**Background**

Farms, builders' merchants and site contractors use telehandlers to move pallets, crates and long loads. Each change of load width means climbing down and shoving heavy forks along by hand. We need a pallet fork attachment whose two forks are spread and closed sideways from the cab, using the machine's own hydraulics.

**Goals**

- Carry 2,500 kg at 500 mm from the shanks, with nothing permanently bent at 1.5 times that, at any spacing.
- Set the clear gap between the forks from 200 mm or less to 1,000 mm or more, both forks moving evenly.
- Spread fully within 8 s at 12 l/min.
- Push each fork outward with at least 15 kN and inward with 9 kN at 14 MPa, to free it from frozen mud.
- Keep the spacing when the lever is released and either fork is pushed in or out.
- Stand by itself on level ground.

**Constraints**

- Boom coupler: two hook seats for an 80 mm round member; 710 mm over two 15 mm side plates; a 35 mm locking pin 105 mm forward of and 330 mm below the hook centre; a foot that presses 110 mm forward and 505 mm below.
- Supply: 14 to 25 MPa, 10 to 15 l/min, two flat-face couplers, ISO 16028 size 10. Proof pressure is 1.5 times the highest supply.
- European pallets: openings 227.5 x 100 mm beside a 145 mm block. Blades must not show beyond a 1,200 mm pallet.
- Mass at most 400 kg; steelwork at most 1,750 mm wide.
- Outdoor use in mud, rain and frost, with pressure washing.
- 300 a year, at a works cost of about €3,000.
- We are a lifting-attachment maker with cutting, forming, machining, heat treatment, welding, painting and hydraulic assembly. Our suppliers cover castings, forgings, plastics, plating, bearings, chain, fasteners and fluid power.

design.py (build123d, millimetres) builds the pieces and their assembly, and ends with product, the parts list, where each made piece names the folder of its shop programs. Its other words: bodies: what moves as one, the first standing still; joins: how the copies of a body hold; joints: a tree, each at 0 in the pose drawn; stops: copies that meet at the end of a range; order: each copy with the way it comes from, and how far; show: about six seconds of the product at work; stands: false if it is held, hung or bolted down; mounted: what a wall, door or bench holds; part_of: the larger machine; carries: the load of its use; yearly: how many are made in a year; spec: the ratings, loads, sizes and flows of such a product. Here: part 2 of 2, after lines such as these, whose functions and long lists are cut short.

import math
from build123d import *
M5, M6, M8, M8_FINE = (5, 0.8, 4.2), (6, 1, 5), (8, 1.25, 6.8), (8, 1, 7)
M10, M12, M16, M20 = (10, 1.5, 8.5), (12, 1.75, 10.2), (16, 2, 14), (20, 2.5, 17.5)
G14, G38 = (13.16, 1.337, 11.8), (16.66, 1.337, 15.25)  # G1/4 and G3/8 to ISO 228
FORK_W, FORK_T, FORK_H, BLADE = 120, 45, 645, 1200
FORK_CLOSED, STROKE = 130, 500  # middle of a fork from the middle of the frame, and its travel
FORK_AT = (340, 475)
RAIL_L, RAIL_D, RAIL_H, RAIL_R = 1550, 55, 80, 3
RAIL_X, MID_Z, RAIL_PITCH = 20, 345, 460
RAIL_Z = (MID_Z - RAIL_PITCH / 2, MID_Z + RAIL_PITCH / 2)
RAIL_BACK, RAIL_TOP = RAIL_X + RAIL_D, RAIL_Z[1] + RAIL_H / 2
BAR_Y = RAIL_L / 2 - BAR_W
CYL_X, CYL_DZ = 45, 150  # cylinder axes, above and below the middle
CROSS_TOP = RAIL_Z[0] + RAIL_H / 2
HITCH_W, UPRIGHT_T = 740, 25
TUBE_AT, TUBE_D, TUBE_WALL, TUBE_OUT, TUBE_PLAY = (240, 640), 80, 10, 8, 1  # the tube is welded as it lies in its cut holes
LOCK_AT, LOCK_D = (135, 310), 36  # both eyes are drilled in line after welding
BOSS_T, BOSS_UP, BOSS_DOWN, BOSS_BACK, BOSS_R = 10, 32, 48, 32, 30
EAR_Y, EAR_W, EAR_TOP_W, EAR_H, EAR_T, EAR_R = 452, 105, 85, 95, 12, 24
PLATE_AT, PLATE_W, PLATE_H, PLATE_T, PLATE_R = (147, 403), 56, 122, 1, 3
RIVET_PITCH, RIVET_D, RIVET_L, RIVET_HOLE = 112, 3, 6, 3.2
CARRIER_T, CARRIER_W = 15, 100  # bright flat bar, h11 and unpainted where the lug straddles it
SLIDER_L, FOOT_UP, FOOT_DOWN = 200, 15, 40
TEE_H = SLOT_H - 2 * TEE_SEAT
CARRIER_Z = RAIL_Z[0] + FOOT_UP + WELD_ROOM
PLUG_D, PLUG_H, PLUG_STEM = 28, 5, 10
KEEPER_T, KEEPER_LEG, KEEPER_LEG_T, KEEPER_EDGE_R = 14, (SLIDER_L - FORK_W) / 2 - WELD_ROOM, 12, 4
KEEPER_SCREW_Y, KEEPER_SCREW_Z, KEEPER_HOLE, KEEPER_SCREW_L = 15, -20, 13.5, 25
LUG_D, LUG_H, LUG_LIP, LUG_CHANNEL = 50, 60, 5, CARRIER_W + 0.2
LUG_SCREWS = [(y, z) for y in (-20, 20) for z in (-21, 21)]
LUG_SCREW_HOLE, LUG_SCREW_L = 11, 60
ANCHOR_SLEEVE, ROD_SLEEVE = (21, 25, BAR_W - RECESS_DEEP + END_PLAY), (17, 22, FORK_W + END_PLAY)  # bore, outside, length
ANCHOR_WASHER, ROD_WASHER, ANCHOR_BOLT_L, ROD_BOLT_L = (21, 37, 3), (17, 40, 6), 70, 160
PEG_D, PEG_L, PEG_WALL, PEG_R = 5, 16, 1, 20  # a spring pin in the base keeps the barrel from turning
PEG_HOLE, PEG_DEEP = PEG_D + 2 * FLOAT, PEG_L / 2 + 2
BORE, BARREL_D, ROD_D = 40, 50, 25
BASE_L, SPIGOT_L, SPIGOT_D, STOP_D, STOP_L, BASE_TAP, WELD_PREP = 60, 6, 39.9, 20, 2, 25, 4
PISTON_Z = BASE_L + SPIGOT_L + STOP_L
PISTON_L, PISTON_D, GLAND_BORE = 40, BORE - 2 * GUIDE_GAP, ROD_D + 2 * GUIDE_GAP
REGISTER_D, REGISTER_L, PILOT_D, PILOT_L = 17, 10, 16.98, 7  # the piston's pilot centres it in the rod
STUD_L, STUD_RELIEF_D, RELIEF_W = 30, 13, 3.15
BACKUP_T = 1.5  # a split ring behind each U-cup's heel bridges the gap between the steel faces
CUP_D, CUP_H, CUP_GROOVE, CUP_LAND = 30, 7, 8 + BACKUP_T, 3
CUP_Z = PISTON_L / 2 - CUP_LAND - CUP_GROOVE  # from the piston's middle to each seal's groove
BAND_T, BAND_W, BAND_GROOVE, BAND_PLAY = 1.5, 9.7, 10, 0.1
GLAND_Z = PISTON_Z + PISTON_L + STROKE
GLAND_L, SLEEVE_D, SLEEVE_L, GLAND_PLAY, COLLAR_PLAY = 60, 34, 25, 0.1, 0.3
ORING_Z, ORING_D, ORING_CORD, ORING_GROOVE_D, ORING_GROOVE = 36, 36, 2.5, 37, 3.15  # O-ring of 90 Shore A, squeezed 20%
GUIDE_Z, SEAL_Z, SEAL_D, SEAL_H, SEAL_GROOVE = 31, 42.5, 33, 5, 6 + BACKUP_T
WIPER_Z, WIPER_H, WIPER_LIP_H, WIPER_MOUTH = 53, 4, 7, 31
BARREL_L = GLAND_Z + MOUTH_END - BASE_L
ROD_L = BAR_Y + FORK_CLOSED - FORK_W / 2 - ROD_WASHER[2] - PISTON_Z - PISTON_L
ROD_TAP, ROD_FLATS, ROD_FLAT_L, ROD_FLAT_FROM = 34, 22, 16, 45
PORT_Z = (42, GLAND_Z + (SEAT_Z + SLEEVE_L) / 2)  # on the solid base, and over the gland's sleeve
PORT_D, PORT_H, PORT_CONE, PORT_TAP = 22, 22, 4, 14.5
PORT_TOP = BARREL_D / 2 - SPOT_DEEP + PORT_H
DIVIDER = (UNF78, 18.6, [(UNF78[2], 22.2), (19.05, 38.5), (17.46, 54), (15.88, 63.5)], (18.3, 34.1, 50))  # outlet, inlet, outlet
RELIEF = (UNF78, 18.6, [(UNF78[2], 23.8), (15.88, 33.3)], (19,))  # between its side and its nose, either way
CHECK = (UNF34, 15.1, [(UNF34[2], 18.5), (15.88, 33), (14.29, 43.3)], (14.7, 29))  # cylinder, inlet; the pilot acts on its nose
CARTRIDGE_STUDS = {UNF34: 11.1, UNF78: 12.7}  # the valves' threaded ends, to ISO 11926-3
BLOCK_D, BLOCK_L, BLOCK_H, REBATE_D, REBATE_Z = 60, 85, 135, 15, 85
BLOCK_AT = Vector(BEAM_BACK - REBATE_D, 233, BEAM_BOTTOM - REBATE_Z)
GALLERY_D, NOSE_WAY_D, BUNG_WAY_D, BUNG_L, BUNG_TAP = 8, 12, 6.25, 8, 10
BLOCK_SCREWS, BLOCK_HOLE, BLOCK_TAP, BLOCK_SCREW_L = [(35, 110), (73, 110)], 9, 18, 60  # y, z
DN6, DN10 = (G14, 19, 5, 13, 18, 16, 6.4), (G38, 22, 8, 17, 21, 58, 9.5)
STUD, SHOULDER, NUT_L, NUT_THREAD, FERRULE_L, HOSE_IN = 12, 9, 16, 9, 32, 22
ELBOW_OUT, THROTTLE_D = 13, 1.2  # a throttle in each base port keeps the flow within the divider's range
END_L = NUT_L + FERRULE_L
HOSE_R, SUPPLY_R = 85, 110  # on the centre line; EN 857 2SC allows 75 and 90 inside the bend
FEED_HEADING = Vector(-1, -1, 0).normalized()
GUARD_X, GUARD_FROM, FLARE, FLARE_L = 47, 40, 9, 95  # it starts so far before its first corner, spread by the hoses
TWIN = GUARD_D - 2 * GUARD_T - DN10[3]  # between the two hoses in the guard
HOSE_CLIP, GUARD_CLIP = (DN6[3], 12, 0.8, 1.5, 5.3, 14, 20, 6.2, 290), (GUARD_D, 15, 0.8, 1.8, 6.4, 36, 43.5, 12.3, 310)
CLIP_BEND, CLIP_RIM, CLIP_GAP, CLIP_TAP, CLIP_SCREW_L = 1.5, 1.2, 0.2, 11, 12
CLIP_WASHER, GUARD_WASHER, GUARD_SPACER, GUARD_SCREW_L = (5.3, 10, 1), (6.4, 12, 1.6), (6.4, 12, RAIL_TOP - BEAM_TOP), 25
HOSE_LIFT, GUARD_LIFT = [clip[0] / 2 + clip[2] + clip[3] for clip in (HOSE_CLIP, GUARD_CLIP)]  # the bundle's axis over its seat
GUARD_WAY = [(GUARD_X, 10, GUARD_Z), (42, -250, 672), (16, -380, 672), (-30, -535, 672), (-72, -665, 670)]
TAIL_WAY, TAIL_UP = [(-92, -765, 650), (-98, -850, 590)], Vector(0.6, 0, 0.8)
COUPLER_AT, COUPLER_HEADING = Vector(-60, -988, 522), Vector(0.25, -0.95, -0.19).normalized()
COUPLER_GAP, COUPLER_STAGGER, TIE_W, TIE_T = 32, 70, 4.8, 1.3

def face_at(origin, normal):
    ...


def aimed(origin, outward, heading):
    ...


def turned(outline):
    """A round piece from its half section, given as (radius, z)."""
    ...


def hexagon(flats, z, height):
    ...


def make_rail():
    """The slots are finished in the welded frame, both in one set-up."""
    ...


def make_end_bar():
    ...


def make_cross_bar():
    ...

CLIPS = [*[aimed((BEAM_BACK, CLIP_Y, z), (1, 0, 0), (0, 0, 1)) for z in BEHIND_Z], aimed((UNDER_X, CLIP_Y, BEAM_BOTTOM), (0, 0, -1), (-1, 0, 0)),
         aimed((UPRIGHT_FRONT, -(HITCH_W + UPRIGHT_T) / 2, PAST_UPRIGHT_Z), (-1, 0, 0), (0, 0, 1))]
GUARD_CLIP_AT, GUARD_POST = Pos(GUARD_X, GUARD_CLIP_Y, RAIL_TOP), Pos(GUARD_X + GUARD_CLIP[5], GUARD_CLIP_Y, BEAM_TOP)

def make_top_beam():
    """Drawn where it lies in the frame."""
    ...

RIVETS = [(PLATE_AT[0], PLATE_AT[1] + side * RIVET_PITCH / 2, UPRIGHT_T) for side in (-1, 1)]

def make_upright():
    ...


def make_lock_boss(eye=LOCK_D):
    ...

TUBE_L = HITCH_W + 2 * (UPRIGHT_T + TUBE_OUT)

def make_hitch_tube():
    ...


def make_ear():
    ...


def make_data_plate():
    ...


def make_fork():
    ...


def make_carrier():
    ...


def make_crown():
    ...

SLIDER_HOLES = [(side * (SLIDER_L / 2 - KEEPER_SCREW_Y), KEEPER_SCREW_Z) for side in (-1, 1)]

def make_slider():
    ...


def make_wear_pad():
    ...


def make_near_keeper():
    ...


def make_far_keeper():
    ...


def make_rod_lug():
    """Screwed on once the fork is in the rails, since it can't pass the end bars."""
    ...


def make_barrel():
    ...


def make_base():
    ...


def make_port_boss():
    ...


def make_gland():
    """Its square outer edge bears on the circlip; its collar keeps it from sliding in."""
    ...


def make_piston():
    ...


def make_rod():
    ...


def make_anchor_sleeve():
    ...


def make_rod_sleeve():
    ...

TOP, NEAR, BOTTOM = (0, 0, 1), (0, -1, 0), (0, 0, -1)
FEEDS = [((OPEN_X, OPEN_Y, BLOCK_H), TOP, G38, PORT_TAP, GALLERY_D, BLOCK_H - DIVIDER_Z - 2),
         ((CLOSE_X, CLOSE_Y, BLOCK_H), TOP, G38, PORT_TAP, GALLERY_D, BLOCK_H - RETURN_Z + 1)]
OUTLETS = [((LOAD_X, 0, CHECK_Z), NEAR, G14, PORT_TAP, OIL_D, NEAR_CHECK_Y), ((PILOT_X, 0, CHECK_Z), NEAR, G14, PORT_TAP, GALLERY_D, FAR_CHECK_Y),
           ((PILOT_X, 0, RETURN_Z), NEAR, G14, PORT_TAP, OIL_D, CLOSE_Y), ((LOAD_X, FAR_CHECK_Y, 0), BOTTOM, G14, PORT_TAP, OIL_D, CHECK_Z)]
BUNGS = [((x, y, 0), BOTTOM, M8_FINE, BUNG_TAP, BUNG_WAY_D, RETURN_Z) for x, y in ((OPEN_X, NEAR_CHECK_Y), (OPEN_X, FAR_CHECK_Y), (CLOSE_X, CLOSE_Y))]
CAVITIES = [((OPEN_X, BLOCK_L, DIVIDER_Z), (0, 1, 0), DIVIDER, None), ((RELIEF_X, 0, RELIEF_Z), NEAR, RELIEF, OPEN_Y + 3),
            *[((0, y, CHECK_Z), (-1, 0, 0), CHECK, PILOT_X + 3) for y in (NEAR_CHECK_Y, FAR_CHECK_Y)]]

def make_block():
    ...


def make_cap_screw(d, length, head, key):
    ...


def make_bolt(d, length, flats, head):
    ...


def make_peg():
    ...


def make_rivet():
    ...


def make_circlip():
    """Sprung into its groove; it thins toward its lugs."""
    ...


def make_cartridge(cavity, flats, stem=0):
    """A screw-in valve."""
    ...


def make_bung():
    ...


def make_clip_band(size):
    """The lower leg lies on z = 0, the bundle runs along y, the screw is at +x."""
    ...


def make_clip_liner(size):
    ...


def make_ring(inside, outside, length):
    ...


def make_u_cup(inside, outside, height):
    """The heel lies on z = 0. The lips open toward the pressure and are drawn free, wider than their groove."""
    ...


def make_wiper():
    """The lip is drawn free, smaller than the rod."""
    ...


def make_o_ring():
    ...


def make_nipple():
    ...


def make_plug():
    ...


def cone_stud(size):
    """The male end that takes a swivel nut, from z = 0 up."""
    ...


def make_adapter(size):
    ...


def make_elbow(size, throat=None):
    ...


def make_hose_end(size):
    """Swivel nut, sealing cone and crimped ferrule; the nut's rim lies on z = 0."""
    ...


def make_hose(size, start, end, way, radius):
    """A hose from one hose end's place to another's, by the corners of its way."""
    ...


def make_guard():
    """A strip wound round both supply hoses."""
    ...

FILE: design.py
def coupler(outline):
    """The hose's nut ends at z = 0."""
    with BuildPart() as part:
        add(turned([(DN10[2] / 2, 1), (10, 1), (10, 14), (12, 14), (12, 42), *outline]))
        add(hexagon(DN10[1], 1, 10))
        add(hexagon(27, 16, 24))
        Hole(DN10[2] / 2)
        with Locations(Pos(0, 0, 1) * Rot(180, 0, 0)):
            add(cone_stud(DN10))
    return part.part


def make_coupler_socket():
    grips = [point for z in (68, 73, 78) for point in ((16, z), (15.4, z + 0.6), (16, z + 1.2))]  # rings round the sleeve
    return coupler([(14, 42), (14, 60), (16, 62), *grips, (16, 84), (15, 85), (15, 90), (16, 91), (16, 98), (15, 99), (10, 99), (10, 88), (4, 88)])


def make_coupler_plug():
    return coupler([(13.5, 42), (13.5, 62), (12, 64), (12, 68), (13.5, 70), (13.5, 80), (9.9, 82), (9.9, 88), (8.5, 89), (8.5, 92), (9.9, 93), (9.9, 99), (4, 99)])


def make_tie():
    """Round the ferrule of the shorter hose and the longer hose beside it."""
    with BuildPart() as tie:
        with BuildSketch():
            for grow, mode in ((TIE_T, Mode.ADD), (0, Mode.SUBTRACT)):
                a, b = DN10[4] / 2 + grow, DN10[3] / 2 + grow
                lean = (a - b) / COUPLER_GAP
                rise = math.sqrt(1 - lean ** 2)
                with BuildLine():
                    one = ThreePointArc((a * lean, a * rise), (-a, 0), (a * lean, -a * rise))
                    two = ThreePointArc((COUPLER_GAP + b * lean, -b * rise), (COUPLER_GAP + b, 0), (COUPLER_GAP + b * lean, b * rise))
                    Line(one @ 1, two @ 0)
                    Line(two @ 1, one @ 0)
                make_face(mode=mode)
            with Locations((COUPLER_GAP / 2, DN10[4] / 2 + 2)):
                Rectangle(7, 6)
        extrude(amount=TIE_W)
    return tie.part


# ---------------------------------------------------------------- places

FORKS = [Pos(0, -FORK_AT[0], 0), Pos(0, FORK_AT[1], 0)]
OUT = [at - FORK_CLOSED for at in FORK_AT]  # how far each rod stands out
CYLINDERS = [Plane((CYL_X, s * BAR_Y, MID_Z + s * CYL_DZ), x_dir=(0, 0, -s), z_dir=(0, -s, 0)).location for s in (1, -1)]
PISTONS = [c * Pos(0, 0, PISTON_Z + out) for c, out in zip(CYLINDERS, OUT)]
GLANDS = [c * Pos(0, 0, GLAND_Z) for c in CYLINDERS]
PISTON_SEATS = [p * Pos(0, 0, PISTON_L / 2) * Rot(turn, 0, 0) * Pos(0, 0, CUP_Z) for p in PISTONS for turn in (0, 180)]
ROD_SEATS = [g * Pos(0, 0, SEAL_Z + SEAL_GROOVE) * Rot(180, 0, 0) for g in GLANDS]
SLIDERS = [fork * Pos(0, 0, z) for fork in FORKS for z in RAIL_Z]
LUGS = [fork * Pos(CARRIER_T, 0, MID_Z + s * CYL_DZ) for fork, s in zip(FORKS, (1, -1))]
ANCHORS = [c * Rot(180, 0, 0) for c in CYLINDERS]
ROD_ENDS = [p * Pos(0, 0, PISTON_L + ROD_L) for p in PISTONS]
ROD_GRIP = ROD_WASHER[2] + ROD_SLEEVE[2]  # from the rod's end to the outer washer
FORWARD, FLIP = Rot(0, -90, 0), Rot(180, 0, 0)


def side_plate(y):
    """A flat in the product's x and z, its thickness from y toward the near side."""
    return Plane.XZ.offset(-y).location


def outlet(elbow, size):
    return elbow * Pos(ELBOW_OUT, 0, size[5]) * Rot(0, 90, 0)


def ahead(end, distance):
    """A point in line with a hose end, beyond its ferrule."""
    return (end * Pos(0, 0, END_L + distance)).position


def port_elbow(cylinder, z, heading):
    return aimed((cylinder * Pos(PORT_TOP, 0, z)).position, cylinder.x_axis.direction, (0, heading, 0))


BASE_ELBOWS = [port_elbow(c, PORT_Z[0], heading) for c, heading in zip(CYLINDERS, (-1, 1))]
GLAND_ELBOWS = [port_elbow(c, PORT_Z[1], -1) for c in CYLINDERS]
FEED_ELBOWS = [aimed(BLOCK_AT + at, outward, FEED_HEADING) for at, outward, *_ in FEEDS]
ADAPTERS, BUNG_PLACES, VALVES = [[face_at(BLOCK_AT + at, outward) for at, outward, *_ in ports] for ports in (OUTLETS, BUNGS, CAVITIES)]


def on_legs(place, clip):
    """Where the washer lies on a clip."""
    return place * Pos(clip[5], 0, 2 * clip[2] + CLIP_GAP)


def through(clip, *ys):
    """Corners of a hose's way that lie in line with a clip."""
    x, _, z = (clip * Pos(0, 0, HOSE_LIFT)).position
    return [(x, y, z) for y in ys]


# Cylinder hoses: the end at the cylinder, the end at the block, and the corners between
UPPER_BASE, LOWER_BASE, UPPER_GLAND, LOWER_GLAND = [outlet(e, DN6) for e in BASE_ELBOWS + GLAND_ELBOWS]
TO_LOWER_BASE, TO_UPPER_GLAND, TO_LOWER_GLAND, TO_UPPER_BASE = [a * Pos(0, 0, SHOULDER) for a in ADAPTERS]
HOSES = {
    "Upper base hose": (UPPER_BASE, TO_UPPER_BASE, [ahead(UPPER_BASE, 130), (40, 457, 260), (55, 295, 260), ahead(TO_UPPER_BASE, 35)]),
    "Lower base hose": (LOWER_BASE, TO_LOWER_BASE, [ahead(LOWER_BASE, 60), *through(CLIPS[3], -470, -215), *through(CLIPS[2], -195, 46), ahead(TO_LOWER_BASE, 45)]),
    "Upper gland hose": (UPPER_GLAND, TO_UPPER_GLAND, [ahead(UPPER_GLAND, 45), (65, -95, 365), (118, -215, 365),
                                                       *through(CLIPS[0], -215, 46), ahead(TO_UPPER_GLAND, 45)]),
    "Lower gland hose": (LOWER_GLAND, TO_LOWER_GLAND, [ahead(LOWER_GLAND, 95), (116, -250, 440), *through(CLIPS[1], -250, 46), ahead(TO_LOWER_GLAND, 45)]),
}

COUPLING = aimed(COUPLER_AT, COUPLER_HEADING, TAIL_UP.cross(COUPLER_HEADING))
COUPLERS = [COUPLING * Pos(-COUPLER_GAP / 2, 0, END_L), COUPLING * Pos(COUPLER_GAP / 2, 0, END_L + COUPLER_STAGGER)]


# Where each supply hose turns onto the top rail
FEED_CORNERS = [e.position + FEED_HEADING * ((GUARD_X + side * TWIN / 2 - e.position.X) / FEED_HEADING.X) + (0, 0, DN10[5])
                for e, side in zip(FEED_ELBOWS, (-1, 1))]
GUARD_CORNER = (FEED_CORNERS[0] + FEED_CORNERS[1]) / 2


def supply_way(k):
    """The corners of supply hose k, which runs beside its twin."""
    middle, way = [GUARD_CORNER, *map(Vector, GUARD_WAY + TAIL_WAY), COUPLER_AT], []
    for a, b, c in zip(middle, middle[1:], middle[2:]):
        along = (b - a).normalized() + (c - b).normalized()
        up = Vector(0, 0, 1) if len(way) < len(GUARD_WAY) else TAIL_UP
        way.append(b + up.cross(along).normalized() * (-1, 1)[k] * TWIN / 2)
    return outlet(FEED_ELBOWS[k], DN10), COUPLERS[k] * FLIP, [FEED_CORNERS[k], *way, ahead(COUPLERS[k] * FLIP, 45 + k * COUPLER_STAGGER)]


SUPPLIES = {"Opening hose": supply_way(0), "Closing hose": supply_way(1)}

if __name__ == "__main__":
    rail, end_bar, upright, lock_boss, ear = make_rail(), make_end_bar(), make_upright(), make_lock_boss(), make_ear()
    fork, carrier, crown, slider, pad, lug = make_fork(), make_carrier(), make_crown(), make_slider(), make_wear_pad(), make_rod_lug()
    near_keeper, far_keeper, nipple, plug = make_near_keeper(), make_far_keeper(), make_nipple(), make_plug()

    barrel, base, port_boss, gland, piston, rod = make_barrel(), make_base(), make_port_boss(), make_gland(), make_piston(), make_rod()
    anchor_sleeve, rod_sleeve, peg, circlip, rivet = make_anchor_sleeve(), make_rod_sleeve(), make_peg(), make_circlip(), make_rivet()
    piston_seal, rod_seal, wiper, o_ring = make_u_cup(CUP_D, BORE, CUP_H), make_u_cup(ROD_D, SEAL_D, SEAL_H), make_wiper(), make_o_ring()
    piston_band = make_ring(BORE - 2 * BAND_T, BORE - BAND_PLAY, BAND_W)
    rod_band = make_ring(ROD_D + BAND_PLAY, ROD_D + 2 * BAND_T, BAND_W)
    piston_backup, rod_backup = make_ring(CUP_D, BORE - BAND_PLAY, BACKUP_T), make_ring(ROD_D + BAND_PLAY, SEAL_D, BACKUP_T)
    keeper_screw, lug_screw = make_cap_screw(12, KEEPER_SCREW_L, 18, 10), make_cap_screw(10, LUG_SCREW_L, 16, 8)
    block_screw, check, bung = make_cap_screw(8, BLOCK_SCREW_L, 13, 6), make_cartridge(CHECK, 22.2), make_bung()
    anchor_bolt, anchor_washer = make_bolt(20, ANCHOR_BOLT_L, 30, 12.5), make_ring(*ANCHOR_WASHER)
    rod_bolt, rod_washer = make_bolt(16, ROD_BOLT_L, 24, 10), make_ring(*ROD_WASHER)
    clip_band, clip_liner = make_clip_band(HOSE_CLIP), make_clip_liner(HOSE_CLIP)
    clip_screw, clip_washer = make_cap_screw(5, CLIP_SCREW_L, 8.5, 4), make_ring(*CLIP_WASHER)
    elbow, throttle, feed_elbow, adapter = make_elbow(DN6), make_elbow(DN6, THROTTLE_D), make_elbow(DN10), make_adapter(DN6)
    hose_end, supply_end = make_hose_end(DN6), make_hose_end(DN10)

    assembly = Compound(children=[
        *[Pos(RAIL_X, 0, z) * rail for z in RAIL_Z],  # Rail
        *[Pos(RAIL_X, 0, MID_Z) * Rot(turn, 0, 0) * Pos(0, -BAR_Y, 0) * end_bar for turn in (0, 180)],  # End bar
        Pos(RAIL_BACK, 0, CROSS_TOP) * make_cross_bar(),  # Cross bar-1
        make_top_beam(),  # Top beam-1
        *[side_plate(y) * upright for y in (-HITCH_W / 2, HITCH_W / 2 + UPRIGHT_T)],  # Upright
        *[side_plate(y) * Pos(*LOCK_AT) * lock_boss for y in (BOSS_T - HITCH_W / 2, HITCH_W / 2)],  # Lock boss
        side_plate(0) * Pos(*TUBE_AT) * Pos(0, -TUBE_PLAY / 2) * make_hitch_tube(),  # Hitch tube-1
        *[Pos(RAIL_BACK - RAIL_R - EAR_T, y, RAIL_TOP) * Plane.YZ.location * ear for y in (-EAR_Y, EAR_Y)],  # Ear
        side_plate(-HITCH_W / 2 - UPRIGHT_T) * Pos(*PLATE_AT) * make_data_plate(),  # Data plate-1
        *[side_plate(-HITCH_W / 2 - PLATE_T) * Pos(at) * rivet for at in RIVETS],  # Rivet
        *[at * fork for at in FORKS],  # Fork
        *[at * Pos(0, 0, CARRIER_Z) * carrier for at in FORKS],  # Carrier
        *[at * Pos(0, 0, FORK_H) * crown for at in FORKS],  # Crown
        *[at * Pos(CARRIER_T / 2, 0, FORK_H) * plug for at in FORKS],  # Plug
        *[at * slider for at in SLIDERS],  # Slider
        *[at * Rot(turn, 0, 0) * Pos(0, 0, TEE_H / 2) * Rot(90, 0, 0) * pad for at in SLIDERS for turn in (0, 180)],  # Wear pad
        *[at * Pos(0, -SLIDER_L / 2, 0) * near_keeper for at in SLIDERS],  # Near keeper
        *[at * Pos(0, SLIDER_L / 2, 0) * far_keeper for at in SLIDERS],  # Far keeper
        *[at * Pos(-KEEPER_LEG_T, y, z) * FORWARD * keeper_screw for at in SLIDERS for y, z in SLIDER_HOLES],  # Keeper screw
        *[at * Pos(-KEEPER_LEG_T, s * (SLIDER_L + KEEPER_T) / 2, 0) * FORWARD * nipple for at in SLIDERS for s in (-1, 1)],  # Grease nipple
        *[at * lug for at in LUGS],  # Rod lug
        *[at * Pos(LUG_D, y, z) * Rot(0, 90, 0) * lug_screw for at in LUGS for y, z in LUG_SCREWS],  # Lug screw
        *[at * Pos(0, 0, BASE_L) * barrel for at in CYLINDERS],  # Barrel
        *[at * base for at in CYLINDERS],  # Base
        *[at * Pos(PEG_R, 0, 0) * peg for at in CYLINDERS],  # Peg
        *[at * Pos(PORT_TOP - PORT_H, 0, z) * Rot(0, 90, 0) * port_boss for at in CYLINDERS for z in PORT_Z],  # Port boss
        *[at * gland for at in GLANDS],  # Gland
        *[at * Pos(0, 0, GLAND_L) * circlip for at in GLANDS],  # Circlip
        *[at * Pos(0, 0, ORING_Z) * o_ring for at in GLANDS],  # Gland O-ring
        *[at * Pos(0, 0, GUIDE_Z) * rod_band for at in GLANDS],  # Rod guide band
        *[at * Pos(0, 0, BACKUP_T) * rod_seal for at in ROD_SEATS],  # Rod seal
        *[at * rod_backup for at in ROD_SEATS],  # Rod back-up ring
        *[at * Pos(0, 0, WIPER_Z) * wiper for at in GLANDS],  # Wiper
        *[at * piston for at in PISTONS],  # Piston
        *[at * Pos(0, 0, BACKUP_T) * piston_seal for at in PISTON_SEATS],  # Piston seal
        *[at * piston_backup for at in PISTON_SEATS],  # Piston back-up ring
        *[at * Pos(0, 0, (PISTON_L - BAND_W) / 2) * piston_band for at in PISTONS],  # Piston band
        *[at * Pos(0, 0, PISTON_L) * rod for at in PISTONS],  # Rod
        *[at * anchor_sleeve for at in ANCHORS],  # Anchor sleeve
        *[at * Pos(0, 0, ANCHOR_SLEEVE[2]) * anchor_washer for at in ANCHORS],  # Anchor washer
        *[at * Pos(0, 0, ANCHOR_SLEEVE[2] + ANCHOR_WASHER[2]) * anchor_bolt for at in ANCHORS],  # Anchor bolt
        *[at * Pos(0, 0, ROD_WASHER[2]) * rod_sleeve for at in ROD_ENDS],  # Rod sleeve
        *[at * Pos(0, 0, z) * rod_washer for at in ROD_ENDS for z in (0, ROD_GRIP)],  # Rod washer
        *[at * Pos(0, 0, ROD_GRIP + ROD_WASHER[2]) * rod_bolt for at in ROD_ENDS],  # Rod bolt
        Pos(BLOCK_AT) * make_block(),  # Distributor block-1
        *[face_at(BLOCK_AT + (BLOCK_D, y, z), (1, 0, 0)) * block_screw for y, z in BLOCK_SCREWS],  # Block screw
        VALVES[0] * make_cartridge(DIVIDER, 25.4),  # Flow divider-1
        VALVES[1] * make_cartridge(RELIEF, 25.4, stem=45),  # Relief valve-1
        *[at * check for at in VALVES[2:]],  # Pilot check valve
        *[at * bung for at in BUNG_PLACES],  # Gallery plug
        *[at * throttle for at in BASE_ELBOWS],  # Throttle elbow
        *[at * elbow for at in GLAND_ELBOWS],  # Elbow
        *[at * feed_elbow for at in FEED_ELBOWS],  # Feed elbow
        *[at * adapter for at in ADAPTERS],  # Adapter
        *[at * hose_end for hose in HOSES.values() for at in hose[:2]],  # Hose end
        make_hose(DN6, *HOSES["Upper base hose"], HOSE_R),  # Upper base hose-1
        make_hose(DN6, *HOSES["Lower base hose"], HOSE_R),  # Lower base hose-1
        make_hose(DN6, *HOSES["Upper gland hose"], HOSE_R),  # Upper gland hose-1
        make_hose(DN6, *HOSES["Lower gland hose"], HOSE_R),  # Lower gland hose-1
        *[at * clip_band for at in CLIPS],  # Hose clip band
        *[at * clip_liner for at in CLIPS],  # Hose clip liner
        *[on_legs(at, HOSE_CLIP) * clip_washer for at in CLIPS],  # Hose clip washer
        *[on_legs(at, HOSE_CLIP) * Pos(0, 0, CLIP_WASHER[2]) * clip_screw for at in CLIPS],  # Hose clip screw
        *[at * supply_end for hose in SUPPLIES.values() for at in hose[:2]],  # Supply hose end
        make_hose(DN10, *SUPPLIES["Opening hose"], SUPPLY_R),  # Opening hose-1
        make_hose(DN10, *SUPPLIES["Closing hose"], SUPPLY_R),  # Closing hose-1
        make_guard(),  # Spiral guard-1
        GUARD_POST * make_ring(*GUARD_SPACER),  # Guard clip spacer-1
        GUARD_CLIP_AT * make_clip_band(GUARD_CLIP),  # Guard clip band-1
        GUARD_CLIP_AT * make_clip_liner(GUARD_CLIP),  # Guard clip liner-1
        on_legs(GUARD_CLIP_AT, GUARD_CLIP) * make_ring(*GUARD_WASHER),  # Guard clip washer-1
        on_legs(GUARD_CLIP_AT, GUARD_CLIP) * Pos(0, 0, GUARD_WASHER[2]) * make_cap_screw(6, GUARD_SCREW_L, 10, 5),  # Guard clip screw-1
        COUPLERS[0] * make_coupler_socket(),  # Coupler socket-1
        COUPLERS[1] * make_coupler_plug(),  # Coupler plug-1
        COUPLING * Pos(-COUPLER_GAP / 2, 0, FERRULE_L - 2 - TIE_W) * make_tie(),  # Cable tie-1
    ])


# ---------------------------------------------------------------- product

S355, PAINT, ZINC = "structural steel S355", "#33373d paint", "zinc steel"


def made(name, material=S355, finish=PAINT, *threads):
    return name, {"folder": name.lower().replace(" ", "_"), "material": material, "finish": finish, **({"threads": list(threads)} if threads else {})}


def bought(name, what, material=None, finish=None, *threads, **more):
    given = {"material": material, "finish": finish, "threads": list(threads)}
    return name, {"bought": what, **{key: value for key, value in given.items() if value}, **more}


def thread(size, male, start, end):
    return {"male": male, "d": size[0], "pitch": size[1], "from": start, "to": end}


def along_z(size, male, start, end):
    return thread(size, male, (0, 0, start), (0, 0, end))


def elbow_threads(size):
    return along_z(size[0], True, 0, -STUD), thread(size[0], True, (ELBOW_OUT - 1, 0, size[5]), (ELBOW_OUT + NUT_THREAD, 0, size[5]))


def cartridge_thread(cavity):
    return along_z(cavity[0], True, 0, -CARTRIDGE_STUDS[cavity[0]])


def clip_pieces(name, kind, size, screw, length, finish):
    what = f"{kind} {size[0]} mm, band {size[1]} wide, rubber-lined steel, {screw}"
    return [bought(f"{name} band", what, ZINC, finish, flexible=True), bought(f"{name} liner", what, "rubber", "black rubber", flexible=True),
            bought(f"{name} washer", f"ISO7089 {screw}", None, ZINC), bought(f"{name} screw", f"ISO4762 {screw}x{length}", None, ZINC)]


def copies(name, *numbers):
    return [f"{name}-{n}" for n in numbers]


def share(name, k, each):
    """The copies of a piece that belong to fork or cylinder k, which has so many each."""
    return copies(name, *range((k - 1) * each + 1, k * each + 1))


def put(names, way=None, travel=None, **more):
    return {"put": [names] if isinstance(names, str) else names, **({"from": way, "travel": travel} if way else {}), **more}


def drawn_out(name, place, travel):
    """A step for what comes in along the z axis of its place."""
    return put(name, tuple(place.z_axis.direction), travel)


def fork_steps(k):
    """The fork is hardened, tempered and straightened first. Its sliders are welded on at 250 C, in a jig that copies both rails,
    and it is stress-relieved in that jig at 540 C, under its tempering heat."""
    pads, sliders = share("Wear pad", k, 4), share("Slider", k, 2)
    return {"group": f"fork {k}", "steps": [
        put(f"Fork-{k}"), put(sliders, (1, 0, 0), 60), put(f"Carrier-{k}", (1, 0, 0), 30), put(f"Crown-{k}", (0, 0, 1), 70),
        put(pads[::2], (0, 0, 1), 20), put(pads[1::2], (0, 0, -1), 20),
        put(share("Near keeper", k, 2), (0, -1, 0), 50), put(share("Far keeper", k, 2), (0, 1, 0), 50),
        put(share("Keeper screw", k, 4) + share("Grease nipple", k, 4), (-1, 0, 0), 40), put(f"Plug-{k}", (0, 0, 1), 20)]}


def cylinder_steps(k):
    out, ports = tuple(CYLINDERS[k - 1].z_axis.direction), tuple(CYLINDERS[k - 1].x_axis.direction)
    back = tuple(-v for v in out)
    gland_seals = [f"{name}-{k}" for name in ("Gland O-ring", "Rod guide band", "Rod seal", "Wiper")]
    return [
        {"group": f"gland {k}", "steps": [put(f"Gland-{k}"), put(gland_seals, in_place="opened"), put(f"Rod back-up ring-{k}", in_place="opened")]},
        {"group": f"piston {k}", "steps": [put(f"Piston-{k}"), put([*share("Piston seal", k, 2), f"Piston band-{k}"], in_place="opened"),
                                           put(share("Piston back-up ring", k, 2), in_place="opened")]},
        {"group": f"rod {k}", "steps": [put(f"Rod-{k}"), put(f"@gland {k}", back, ROD_L), put(f"@piston {k}", back, 40)]},
        {"group": f"cylinder {k}", "steps": [
            put(f"Barrel-{k}"), put(f"Base-{k}", back, 30), put(share("Port boss", k, 2), ports, 30), put(f"Peg-{k}", back, 20),
            put(f"@rod {k}", out, BARREL_L), put(f"Circlip-{k}", out, ROD_L), put([f"Throttle elbow-{k}", f"Elbow-{k}"], ports, 20)]},
        put(f"@cylinder {k}", path=[tuple(PEG_DEEP * v for v in out), (-120, 0, 0)]),
        put(f"Anchor sleeve-{k}", back, 80), put(f"Anchor washer-{k}", back, 30), put(f"Anchor bolt-{k}", back, 100),
    ]


def drive_steps(k):
    along, inward = CYLINDERS[k - 1].z_axis.direction, CYLINDERS[k - 1].x_axis.direction
    out, lug_path = tuple(along), [(LUG_LIP + 1, 0, 0), tuple(inward * 70), tuple(along * 130), (250, 0, 0)]
    inner, outer = share("Rod washer", k, 2)
    return [put(f"@fork {k}", out, RAIL_L / 2), put(f"Rod lug-{k}", path=lug_path), put(share("Lug screw", k, 4), (1, 0, 0), 65),
            put(inner, tuple(inward), 60), put(f"Rod sleeve-{k}", out, ROD_SLEEVE[2] + 2),
            {"group": f"rod bolt {k}", "steps": [put(f"Rod bolt-{k}"), put(outer, tuple(-along), ROD_BOLT_L)]},
            put(f"@rod bolt {k}", path=[tuple(along * (ROD_BOLT_L - ROD_WASHER[2] + 1)), (-150, 0, 0)])]


def clip_steps(name, places):
    return [step for k, place in enumerate(places, 1) for step in (
        put([f"{name} band-{k}", f"{name} liner-{k}"], in_place="opened"),
        *[put(f"{name} {piece}-{k}", path=[tuple(place.z_axis.direction * 30), (0, -40, 0), (90, 0, 0)]) for piece in ("washer", "screw")])]


def hose_steps(hoses, end):
    return [step for k, (name, (start, finish, _)) in enumerate(hoses.items(), 1)
            for step in (drawn_out(f"{end}-{2 * k - 1}", start, 12), drawn_out(f"{end}-{2 * k}", finish, 12), put(f"{name}-1", in_place="threaded"))]


def fork_body(k):
    counts = {"Fork": 1, "Carrier": 1, "Crown": 1, "Plug": 1, "Slider": 2, "Wear pad": 4, "Near keeper": 2, "Far keeper": 2, "Keeper screw": 4,
              "Grease nipple": 4, "Rod lug": 1, "Lug screw": 4, "Rod": 1, "Rod sleeve": 1, "Rod washer": 2, "Rod bolt": 1,
              "Piston": 1, "Piston seal": 2, "Piston back-up ring": 2, "Piston band": 1}
    return [copy for name, each in counts.items() for copy in share(name, k, each)]

# MAG welds. Uprights: 10 mm fillets on both sides, right round beam and cross bar. Sliders: HOOK_FILLET all round the upper foot,
# and on sides and top of the lower one. Carrier, beam and cross bar: 6 mm stitches on both edges. Base: its groove, filled
WELDS = [
    *[(f"End bar-{k}", f"Rail-{n}") for k in (1, 2) for n in (1, 2)], ("Cross bar-1", "Rail-1"), ("Top beam-1", "Rail-2"),
    *[(f"Upright-{k}", other) for k in (1, 2) for other in ("Rail-2", "Top beam-1", "Cross bar-1", "Hitch tube-1", f"Lock boss-{k}")],
    *[(f"Ear-{k}", "Rail-2") for k in (1, 2)],
    *[(f"Fork-{k}", other) for k in (1, 2) for other in (f"Carrier-{k}", f"Crown-{k}", *share("Slider", k, 2))],
    *[(f"Barrel-{k}", other) for k in (1, 2) for other in (f"Base-{k}", f"Port boss-{2 * k}")],
    *[(f"Base-{k}", f"Port boss-{2 * k - 1}") for k in (1, 2)],
]

LOCKED = [
    *[(f"{male}-{k}", f"{female}-{k}") for k in (1, 2) for male, female in (("Piston", "Rod"), ("Anchor bolt", "Base"), ("Rod bolt", "Rod"))],
    *[(screw, f"Carrier-{k}") for k in (1, 2) for screw in share("Lug screw", k, 4)],
    *[(screw, f"Slider-{k}") for k in (1, 2, 3, 4) for screw in share("Keeper screw", k, 2)],
    *[(screw, "Top beam-1") for screw in copies("Block screw", 1, 2)],
]
FORK_JOINTS = ("near fork", "far fork")
RATED_N, LOAD_CENTRE, RELIEF_BAR, MOST_BAR = 24500, 500, 140, 250
PUSH_N, PULL_N = [round(RELIEF_BAR / 10 * math.pi * (BORE ** 2 - rod ** 2) / 4) for rod in (0, ROD_D)]
# Oil goes from each coupler to both cylinders: to the base ends through divider, checks and throttles, and to the rod ends
FLOWS = [{"of": "hydraulic oil", "bar": MOST_BAR, "in": tuple((mouth * Pos(0, 0, END_L)).position),
          "out": tuple((cylinder * Pos((BORE + SLEEVE_D) / 4, 0, z)).position), "bore": bore}
         for mouth, z, bore in zip(COUPLERS, (PISTON_Z + STOP_L, PORT_Z[1]), (THROTTLE_D, 4)) for cylinder in CYLINDERS]

product = {
    "name": "Hydraulic fork positioner for a telehandler",
    "yearly": 300,
    "pieces": dict([
        made("Rail"), made("End bar"), made("Cross bar"), made("Top beam"), made("Upright"), made("Lock boss"), made("Hitch tube"), made("Ear"),
        made("Data plate", "aluminium 5052-H32", "aluminium"),
        made("Fork", "alloy steel 42CrMo4"), made("Carrier"), made("Crown"), made("Slider"), made("Rod lug"),
        made("Wear pad", "acetal (POM)", "black plastic"), made("Near keeper", S355, ZINC), made("Far keeper", S355, ZINC),
        made("Barrel"), made("Base"), made("Port boss"), made("Gland", "steel C45"), made("Anchor sleeve", S355, ZINC), made("Rod sleeve", S355, ZINC),
        made("Piston", "steel C45", "steel", along_z(M16, True, PISTON_L + PILOT_L + RELIEF_W, PISTON_L + STUD_L)),
        made("Rod", "steel C45", "chrome", along_z(M16, False, REGISTER_L, ROD_TAP), along_z(M16, False, ROD_L - ROD_TAP, ROD_L)),
        made("Distributor block", S355, ZINC),
        bought("Keeper screw", f"ISO4762 M12x{KEEPER_SCREW_L}", None, ZINC), bought("Lug screw", f"ISO4762 M10x{LUG_SCREW_L}", None, ZINC),
        bought("Block screw", f"ISO4762 M8x{BLOCK_SCREW_L}", None, ZINC),
        bought("Anchor bolt", f"ISO4017 M20x{ANCHOR_BOLT_L}", None, ZINC), bought("Anchor washer", "ISO7089 M20", None, ZINC),
        bought("Rod bolt", f"ISO4017 M16x{ROD_BOLT_L}", None, ZINC), bought("Rod washer", "heavy washer DIN 7349 M16, 17 x 40 x 6", ZINC, ZINC),
        bought("Peg", f"slotted spring pin ISO 8752 {PEG_D} x {PEG_L}", "spring steel", "oiled spring steel"),
        bought("Circlip", "bore circlip DIN 472 42 x 2, heavy type, groove 44.5 x 2.15", "spring steel", "blackened spring steel", flexible=True),
        bought("Rivet", f"round-head grooved pin ISO 8746 {RIVET_D} x {RIVET_L}", "stainless steel 304", "steel"),
        bought("Flow divider", "flow divider-combiner cartridge 50:50, 15 l/min, cavity C10-4, with its seals, 350 bar", ZINC, ZINC, cartridge_thread(DIVIDER)),
        bought("Relief valve", f"two-way relief cartridge set to {RELIEF_BAR} bar, 60 l/min, cavity C10-2, with its seals, 350 bar", ZINC, ZINC, cartridge_thread(RELIEF)),
        bought("Pilot check valve", "pilot-operated check cartridge 3:1, cavity C08-3, with its seals, 350 bar", ZINC, ZINC, cartridge_thread(CHECK)),
        bought("Gallery plug", "taper plug DIN 906 M8 x 1 with hexagon socket and sealant, 400 bar", ZINC, ZINC, along_z(M8_FINE, True, 0, -BUNG_L)),
        *clip_pieces("Hose clip", "P-clip", HOSE_CLIP, "M5", CLIP_SCREW_L, ZINC),
        *clip_pieces("Guard clip", "long-legged P-clip", GUARD_CLIP, "M6", GUARD_SCREW_L, "blackened steel"),
        bought("Guard clip spacer", f"round steel spacer M6 x {GUARD_SPACER[2]:g}, plain, outside {GUARD_SPACER[1]}", ZINC, ZINC),
        bought("Grease nipple", "straight cone-head lubricating nipple M8x1", ZINC, ZINC, along_z(M8_FINE, True, 0, -5.5)),
        bought("Plug", "threaded cover plug M8, head 28", "HDPE", "white plastic", along_z(M8, True, 0, -PLUG_STEM)),
        bought("Gland O-ring", f"ORING {ORING_D}x{ORING_CORD}", "rubber NBR", "black rubber"),
        bought("Rod seal", "polyurethane U-cup 25 x 33 x 5 for a rod, 400 bar", "TPU", "blue"),
        bought("Piston seal", "polyurethane U-cup 30 x 40 x 7 for a piston, 400 bar", "TPU", "blue"),
        bought("Rod back-up ring", f"split back-up ring {ROD_D} x {SEAL_D} x {BACKUP_T}, 400 bar", "acetal (POM)", "white plastic", flexible=True),
        bought("Piston back-up ring", f"split back-up ring {CUP_D} x {BORE} x {BACKUP_T}, 400 bar", "acetal (POM)", "white plastic", flexible=True),
        bought("Wiper", "rod wiper 25 x 33 x 4/7", "rubber NBR", "black rubber"),
        bought("Rod guide band", "guide strip 9.7 x 1.5, cut for a 25 rod", "acetal (POM)", "brown plastic", flexible=True),
        bought("Piston band", "guide strip 9.7 x 1.5, cut for a 40 bore", "acetal (POM)", "brown plastic", flexible=True),
        bought("Elbow", "adjustable hydraulic elbow G1/4 with O-ring and retaining washer, 400 bar", ZINC, ZINC, *elbow_threads(DN6)),
        bought("Throttle elbow", f"adjustable hydraulic elbow G1/4 with {THROTTLE_D} mm orifice, O-ring and retaining washer, 400 bar", ZINC, ZINC, *elbow_threads(DN6)),
        bought("Feed elbow", "long adjustable hydraulic elbow G3/8 with O-ring and retaining washer, 350 bar", ZINC, ZINC, *elbow_threads(DN10)),
        bought("Adapter", "straight hydraulic adapter G1/4 with captive seal, 400 bar", ZINC, ZINC,
               along_z(G14, True, 0, -STUD), along_z(G14, True, SHOULDER - 1, SHOULDER + NUT_THREAD)),
        bought("Hose end", "crimp fitting DN6 with G1/4 swivel nut, 400 bar", ZINC, ZINC, along_z(G14, False, 0, NUT_THREAD)),
        bought("Supply hose end", "crimp fitting DN10 with G3/8 swivel nut, 330 bar", ZINC, ZINC, along_z(G38, False, 0, NUT_THREAD)),
        *[bought(name, "compact hydraulic hose DN6, EN 857 2SC, 400 bar, cut to length", "rubber NBR with wire braid", "black rubber", flexible=True) for name in HOSES],
        *[bought(name, "compact hydraulic hose DN10, EN 857 2SC, 330 bar, cut to length", "rubber NBR with wire braid", "black rubber", flexible=True) for name in SUPPLIES],
        bought("Spiral guard", "spiral hose guard 40 mm, cut to length", "HDPE", "#3a3f48 plastic", flexible=True),
        bought("Coupler socket", "flat-face quick coupler socket ISO 16028 size 10, G3/8, 350 bar", ZINC, ZINC, along_z(G38, True, 1, -NUT_THREAD)),
        bought("Coupler plug", "flat-face quick coupler plug ISO 16028 size 10, G3/8, 350 bar", ZINC, ZINC, along_z(G38, True, 1, -NUT_THREAD)),
        bought("Cable tie", "cable tie 4.8 x 200", "PA6", "black plastic", flexible=True),
    ]),
    "bodies": {"frame": ["Rail-1"], "near fork": fork_body(1), "far fork": fork_body(2)},
    "joins": [
        *[[a, b, "weld"] for a, b in WELDS],
        *[[a, b, "glue"] for a, b in LOCKED],
        *[[rivet, "Upright-1", "press"] for rivet in copies("Rivet", 1, 2)], *[[f"Peg-{k}", f"Base-{k}", "press"] for k in (1, 2)],
        *[[f"{name}-1", end, "crimp"] for k, name in enumerate(HOSES, 1) for end in share("Hose end", k, 2)],
        *[[f"{name}-1", end, "crimp"] for k, name in enumerate(SUPPLIES, 1) for end in share("Supply hose end", k, 2)],
        ["Cable tie-1", "Supply hose end-2", "tie"], ["Cable tie-1", "Closing hose-1", "tie"],
    ],
    "joints": [{"name": name, "type": "slide", "on": "frame", "moves": name, "at": tuple(piston_at.position),
                "axis": tuple(piston_at.z_axis.direction), "range": [-out, STROKE - out]} for name, piston_at, out in zip(FORK_JOINTS, PISTONS, OUT)],
    "stops": [{"joint": name, "at": at, "between": [f"Piston-{k}", f"{other}-{k}"]}
              for k, (name, out) in enumerate(zip(FORK_JOINTS, OUT), 1) for at, other in ((-out, "Base"), (STROKE - out, "Gland"))],
    "order": [
        put("Rail-1"), put(copies("End bar", 1, 2), (0, 0, 1), 50), put("Rail-2", (0, 0, 1), 50), put(["Cross bar-1", "Top beam-1"], (1, 0, 0), 50),
        put(copies("Upright", 1, 2), (1, 0, 0), 100), put("Lock boss-1", (0, 1, 0), 30), put("Lock boss-2", (0, -1, 0), 30),
        put("Hitch tube-1", (0, -1, 0), TUBE_L + 10), put(copies("Ear", 1, 2), (0, 0, 1), 30),
        *cylinder_steps(1), *cylinder_steps(2), fork_steps(1), fork_steps(2), *drive_steps(1), *drive_steps(2),
        {"group": "block", "steps": [
            put("Distributor block-1"), put(copies("Gallery plug", 1, 2, 3), BOTTOM, 20), drawn_out("Flow divider-1", VALVES[0], 70),
            drawn_out("Relief valve-1", VALVES[1], 40), drawn_out(copies("Pilot check valve", 1, 2), VALVES[2], 50),
            put(copies("Feed elbow", 1, 2), TOP, 20), put(copies("Adapter", 1, 2, 3), NEAR, 20), put("Adapter-4", BOTTOM, 20)]},
        put("@block", path=[(50, 0, 0), (0, 0, -150), (150, 0, 0)]), put(copies("Block screw", 1, 2), (1, 0, 0), 70),
        *hose_steps(HOSES, "Hose end"), *hose_steps(SUPPLIES, "Supply hose end"),
        drawn_out("Coupler socket-1", COUPLERS[0], 20), drawn_out("Coupler plug-1", COUPLERS[1], 20),
        put("Spiral guard-1", in_place="wound"), put("Cable tie-1", in_place="tied"),
        *clip_steps("Hose clip", CLIPS), put("Guard clip spacer-1", (1, 0, 0), 30), *clip_steps("Guard clip", [GUARD_CLIP_AT]),
        put("Data plate-1", NEAR, 20), put(copies("Rivet", 1, 2), NEAR, 20),
    ],
    "show": [{"move": {name: stroke - out for name, out in zip(FORK_JOINTS, OUT)}, "seconds": seconds} for stroke, seconds in ((0, 1.5), (STROKE, 3))]
    + [{"move": {name: 0 for name in FORK_JOINTS}, "seconds": 1.5}],
    "carries": [{"on": copies("Fork", 1, 2), "newtons": RATED_N}],
    "spec": {
        "loads": [{"on": "Fork-1", "newtons": RATED_N / 2, "way": (0, 0, -1), "at": (-FORK_T - LOAD_CENTRE, -FORK_AT[0], FORK_T)},
                  {"in": "Barrel-1", "bar": MOST_BAR}],
        # Opening on the full bore and closing on the annulus, at the relief valve's setting; the forks are set without their load
        "work": [{"drive": name, "by": "fluid", "out": name, "travel": STROKE, "newtons": newtons, "rated": rated}
                 for name in FORK_JOINTS for newtons, rated in ((15000, PUSH_N), (9000, PULL_N))],
        "flows": FLOWS,
    },
    # At work it hangs on the boom's coupler, which also bears on the cross bar; parked, it stands on its blades
    "stands": False, "mounted": ["Hitch tube-1", "Lock boss-1", "Lock boss-2"], "part_of": "telehandler",
}
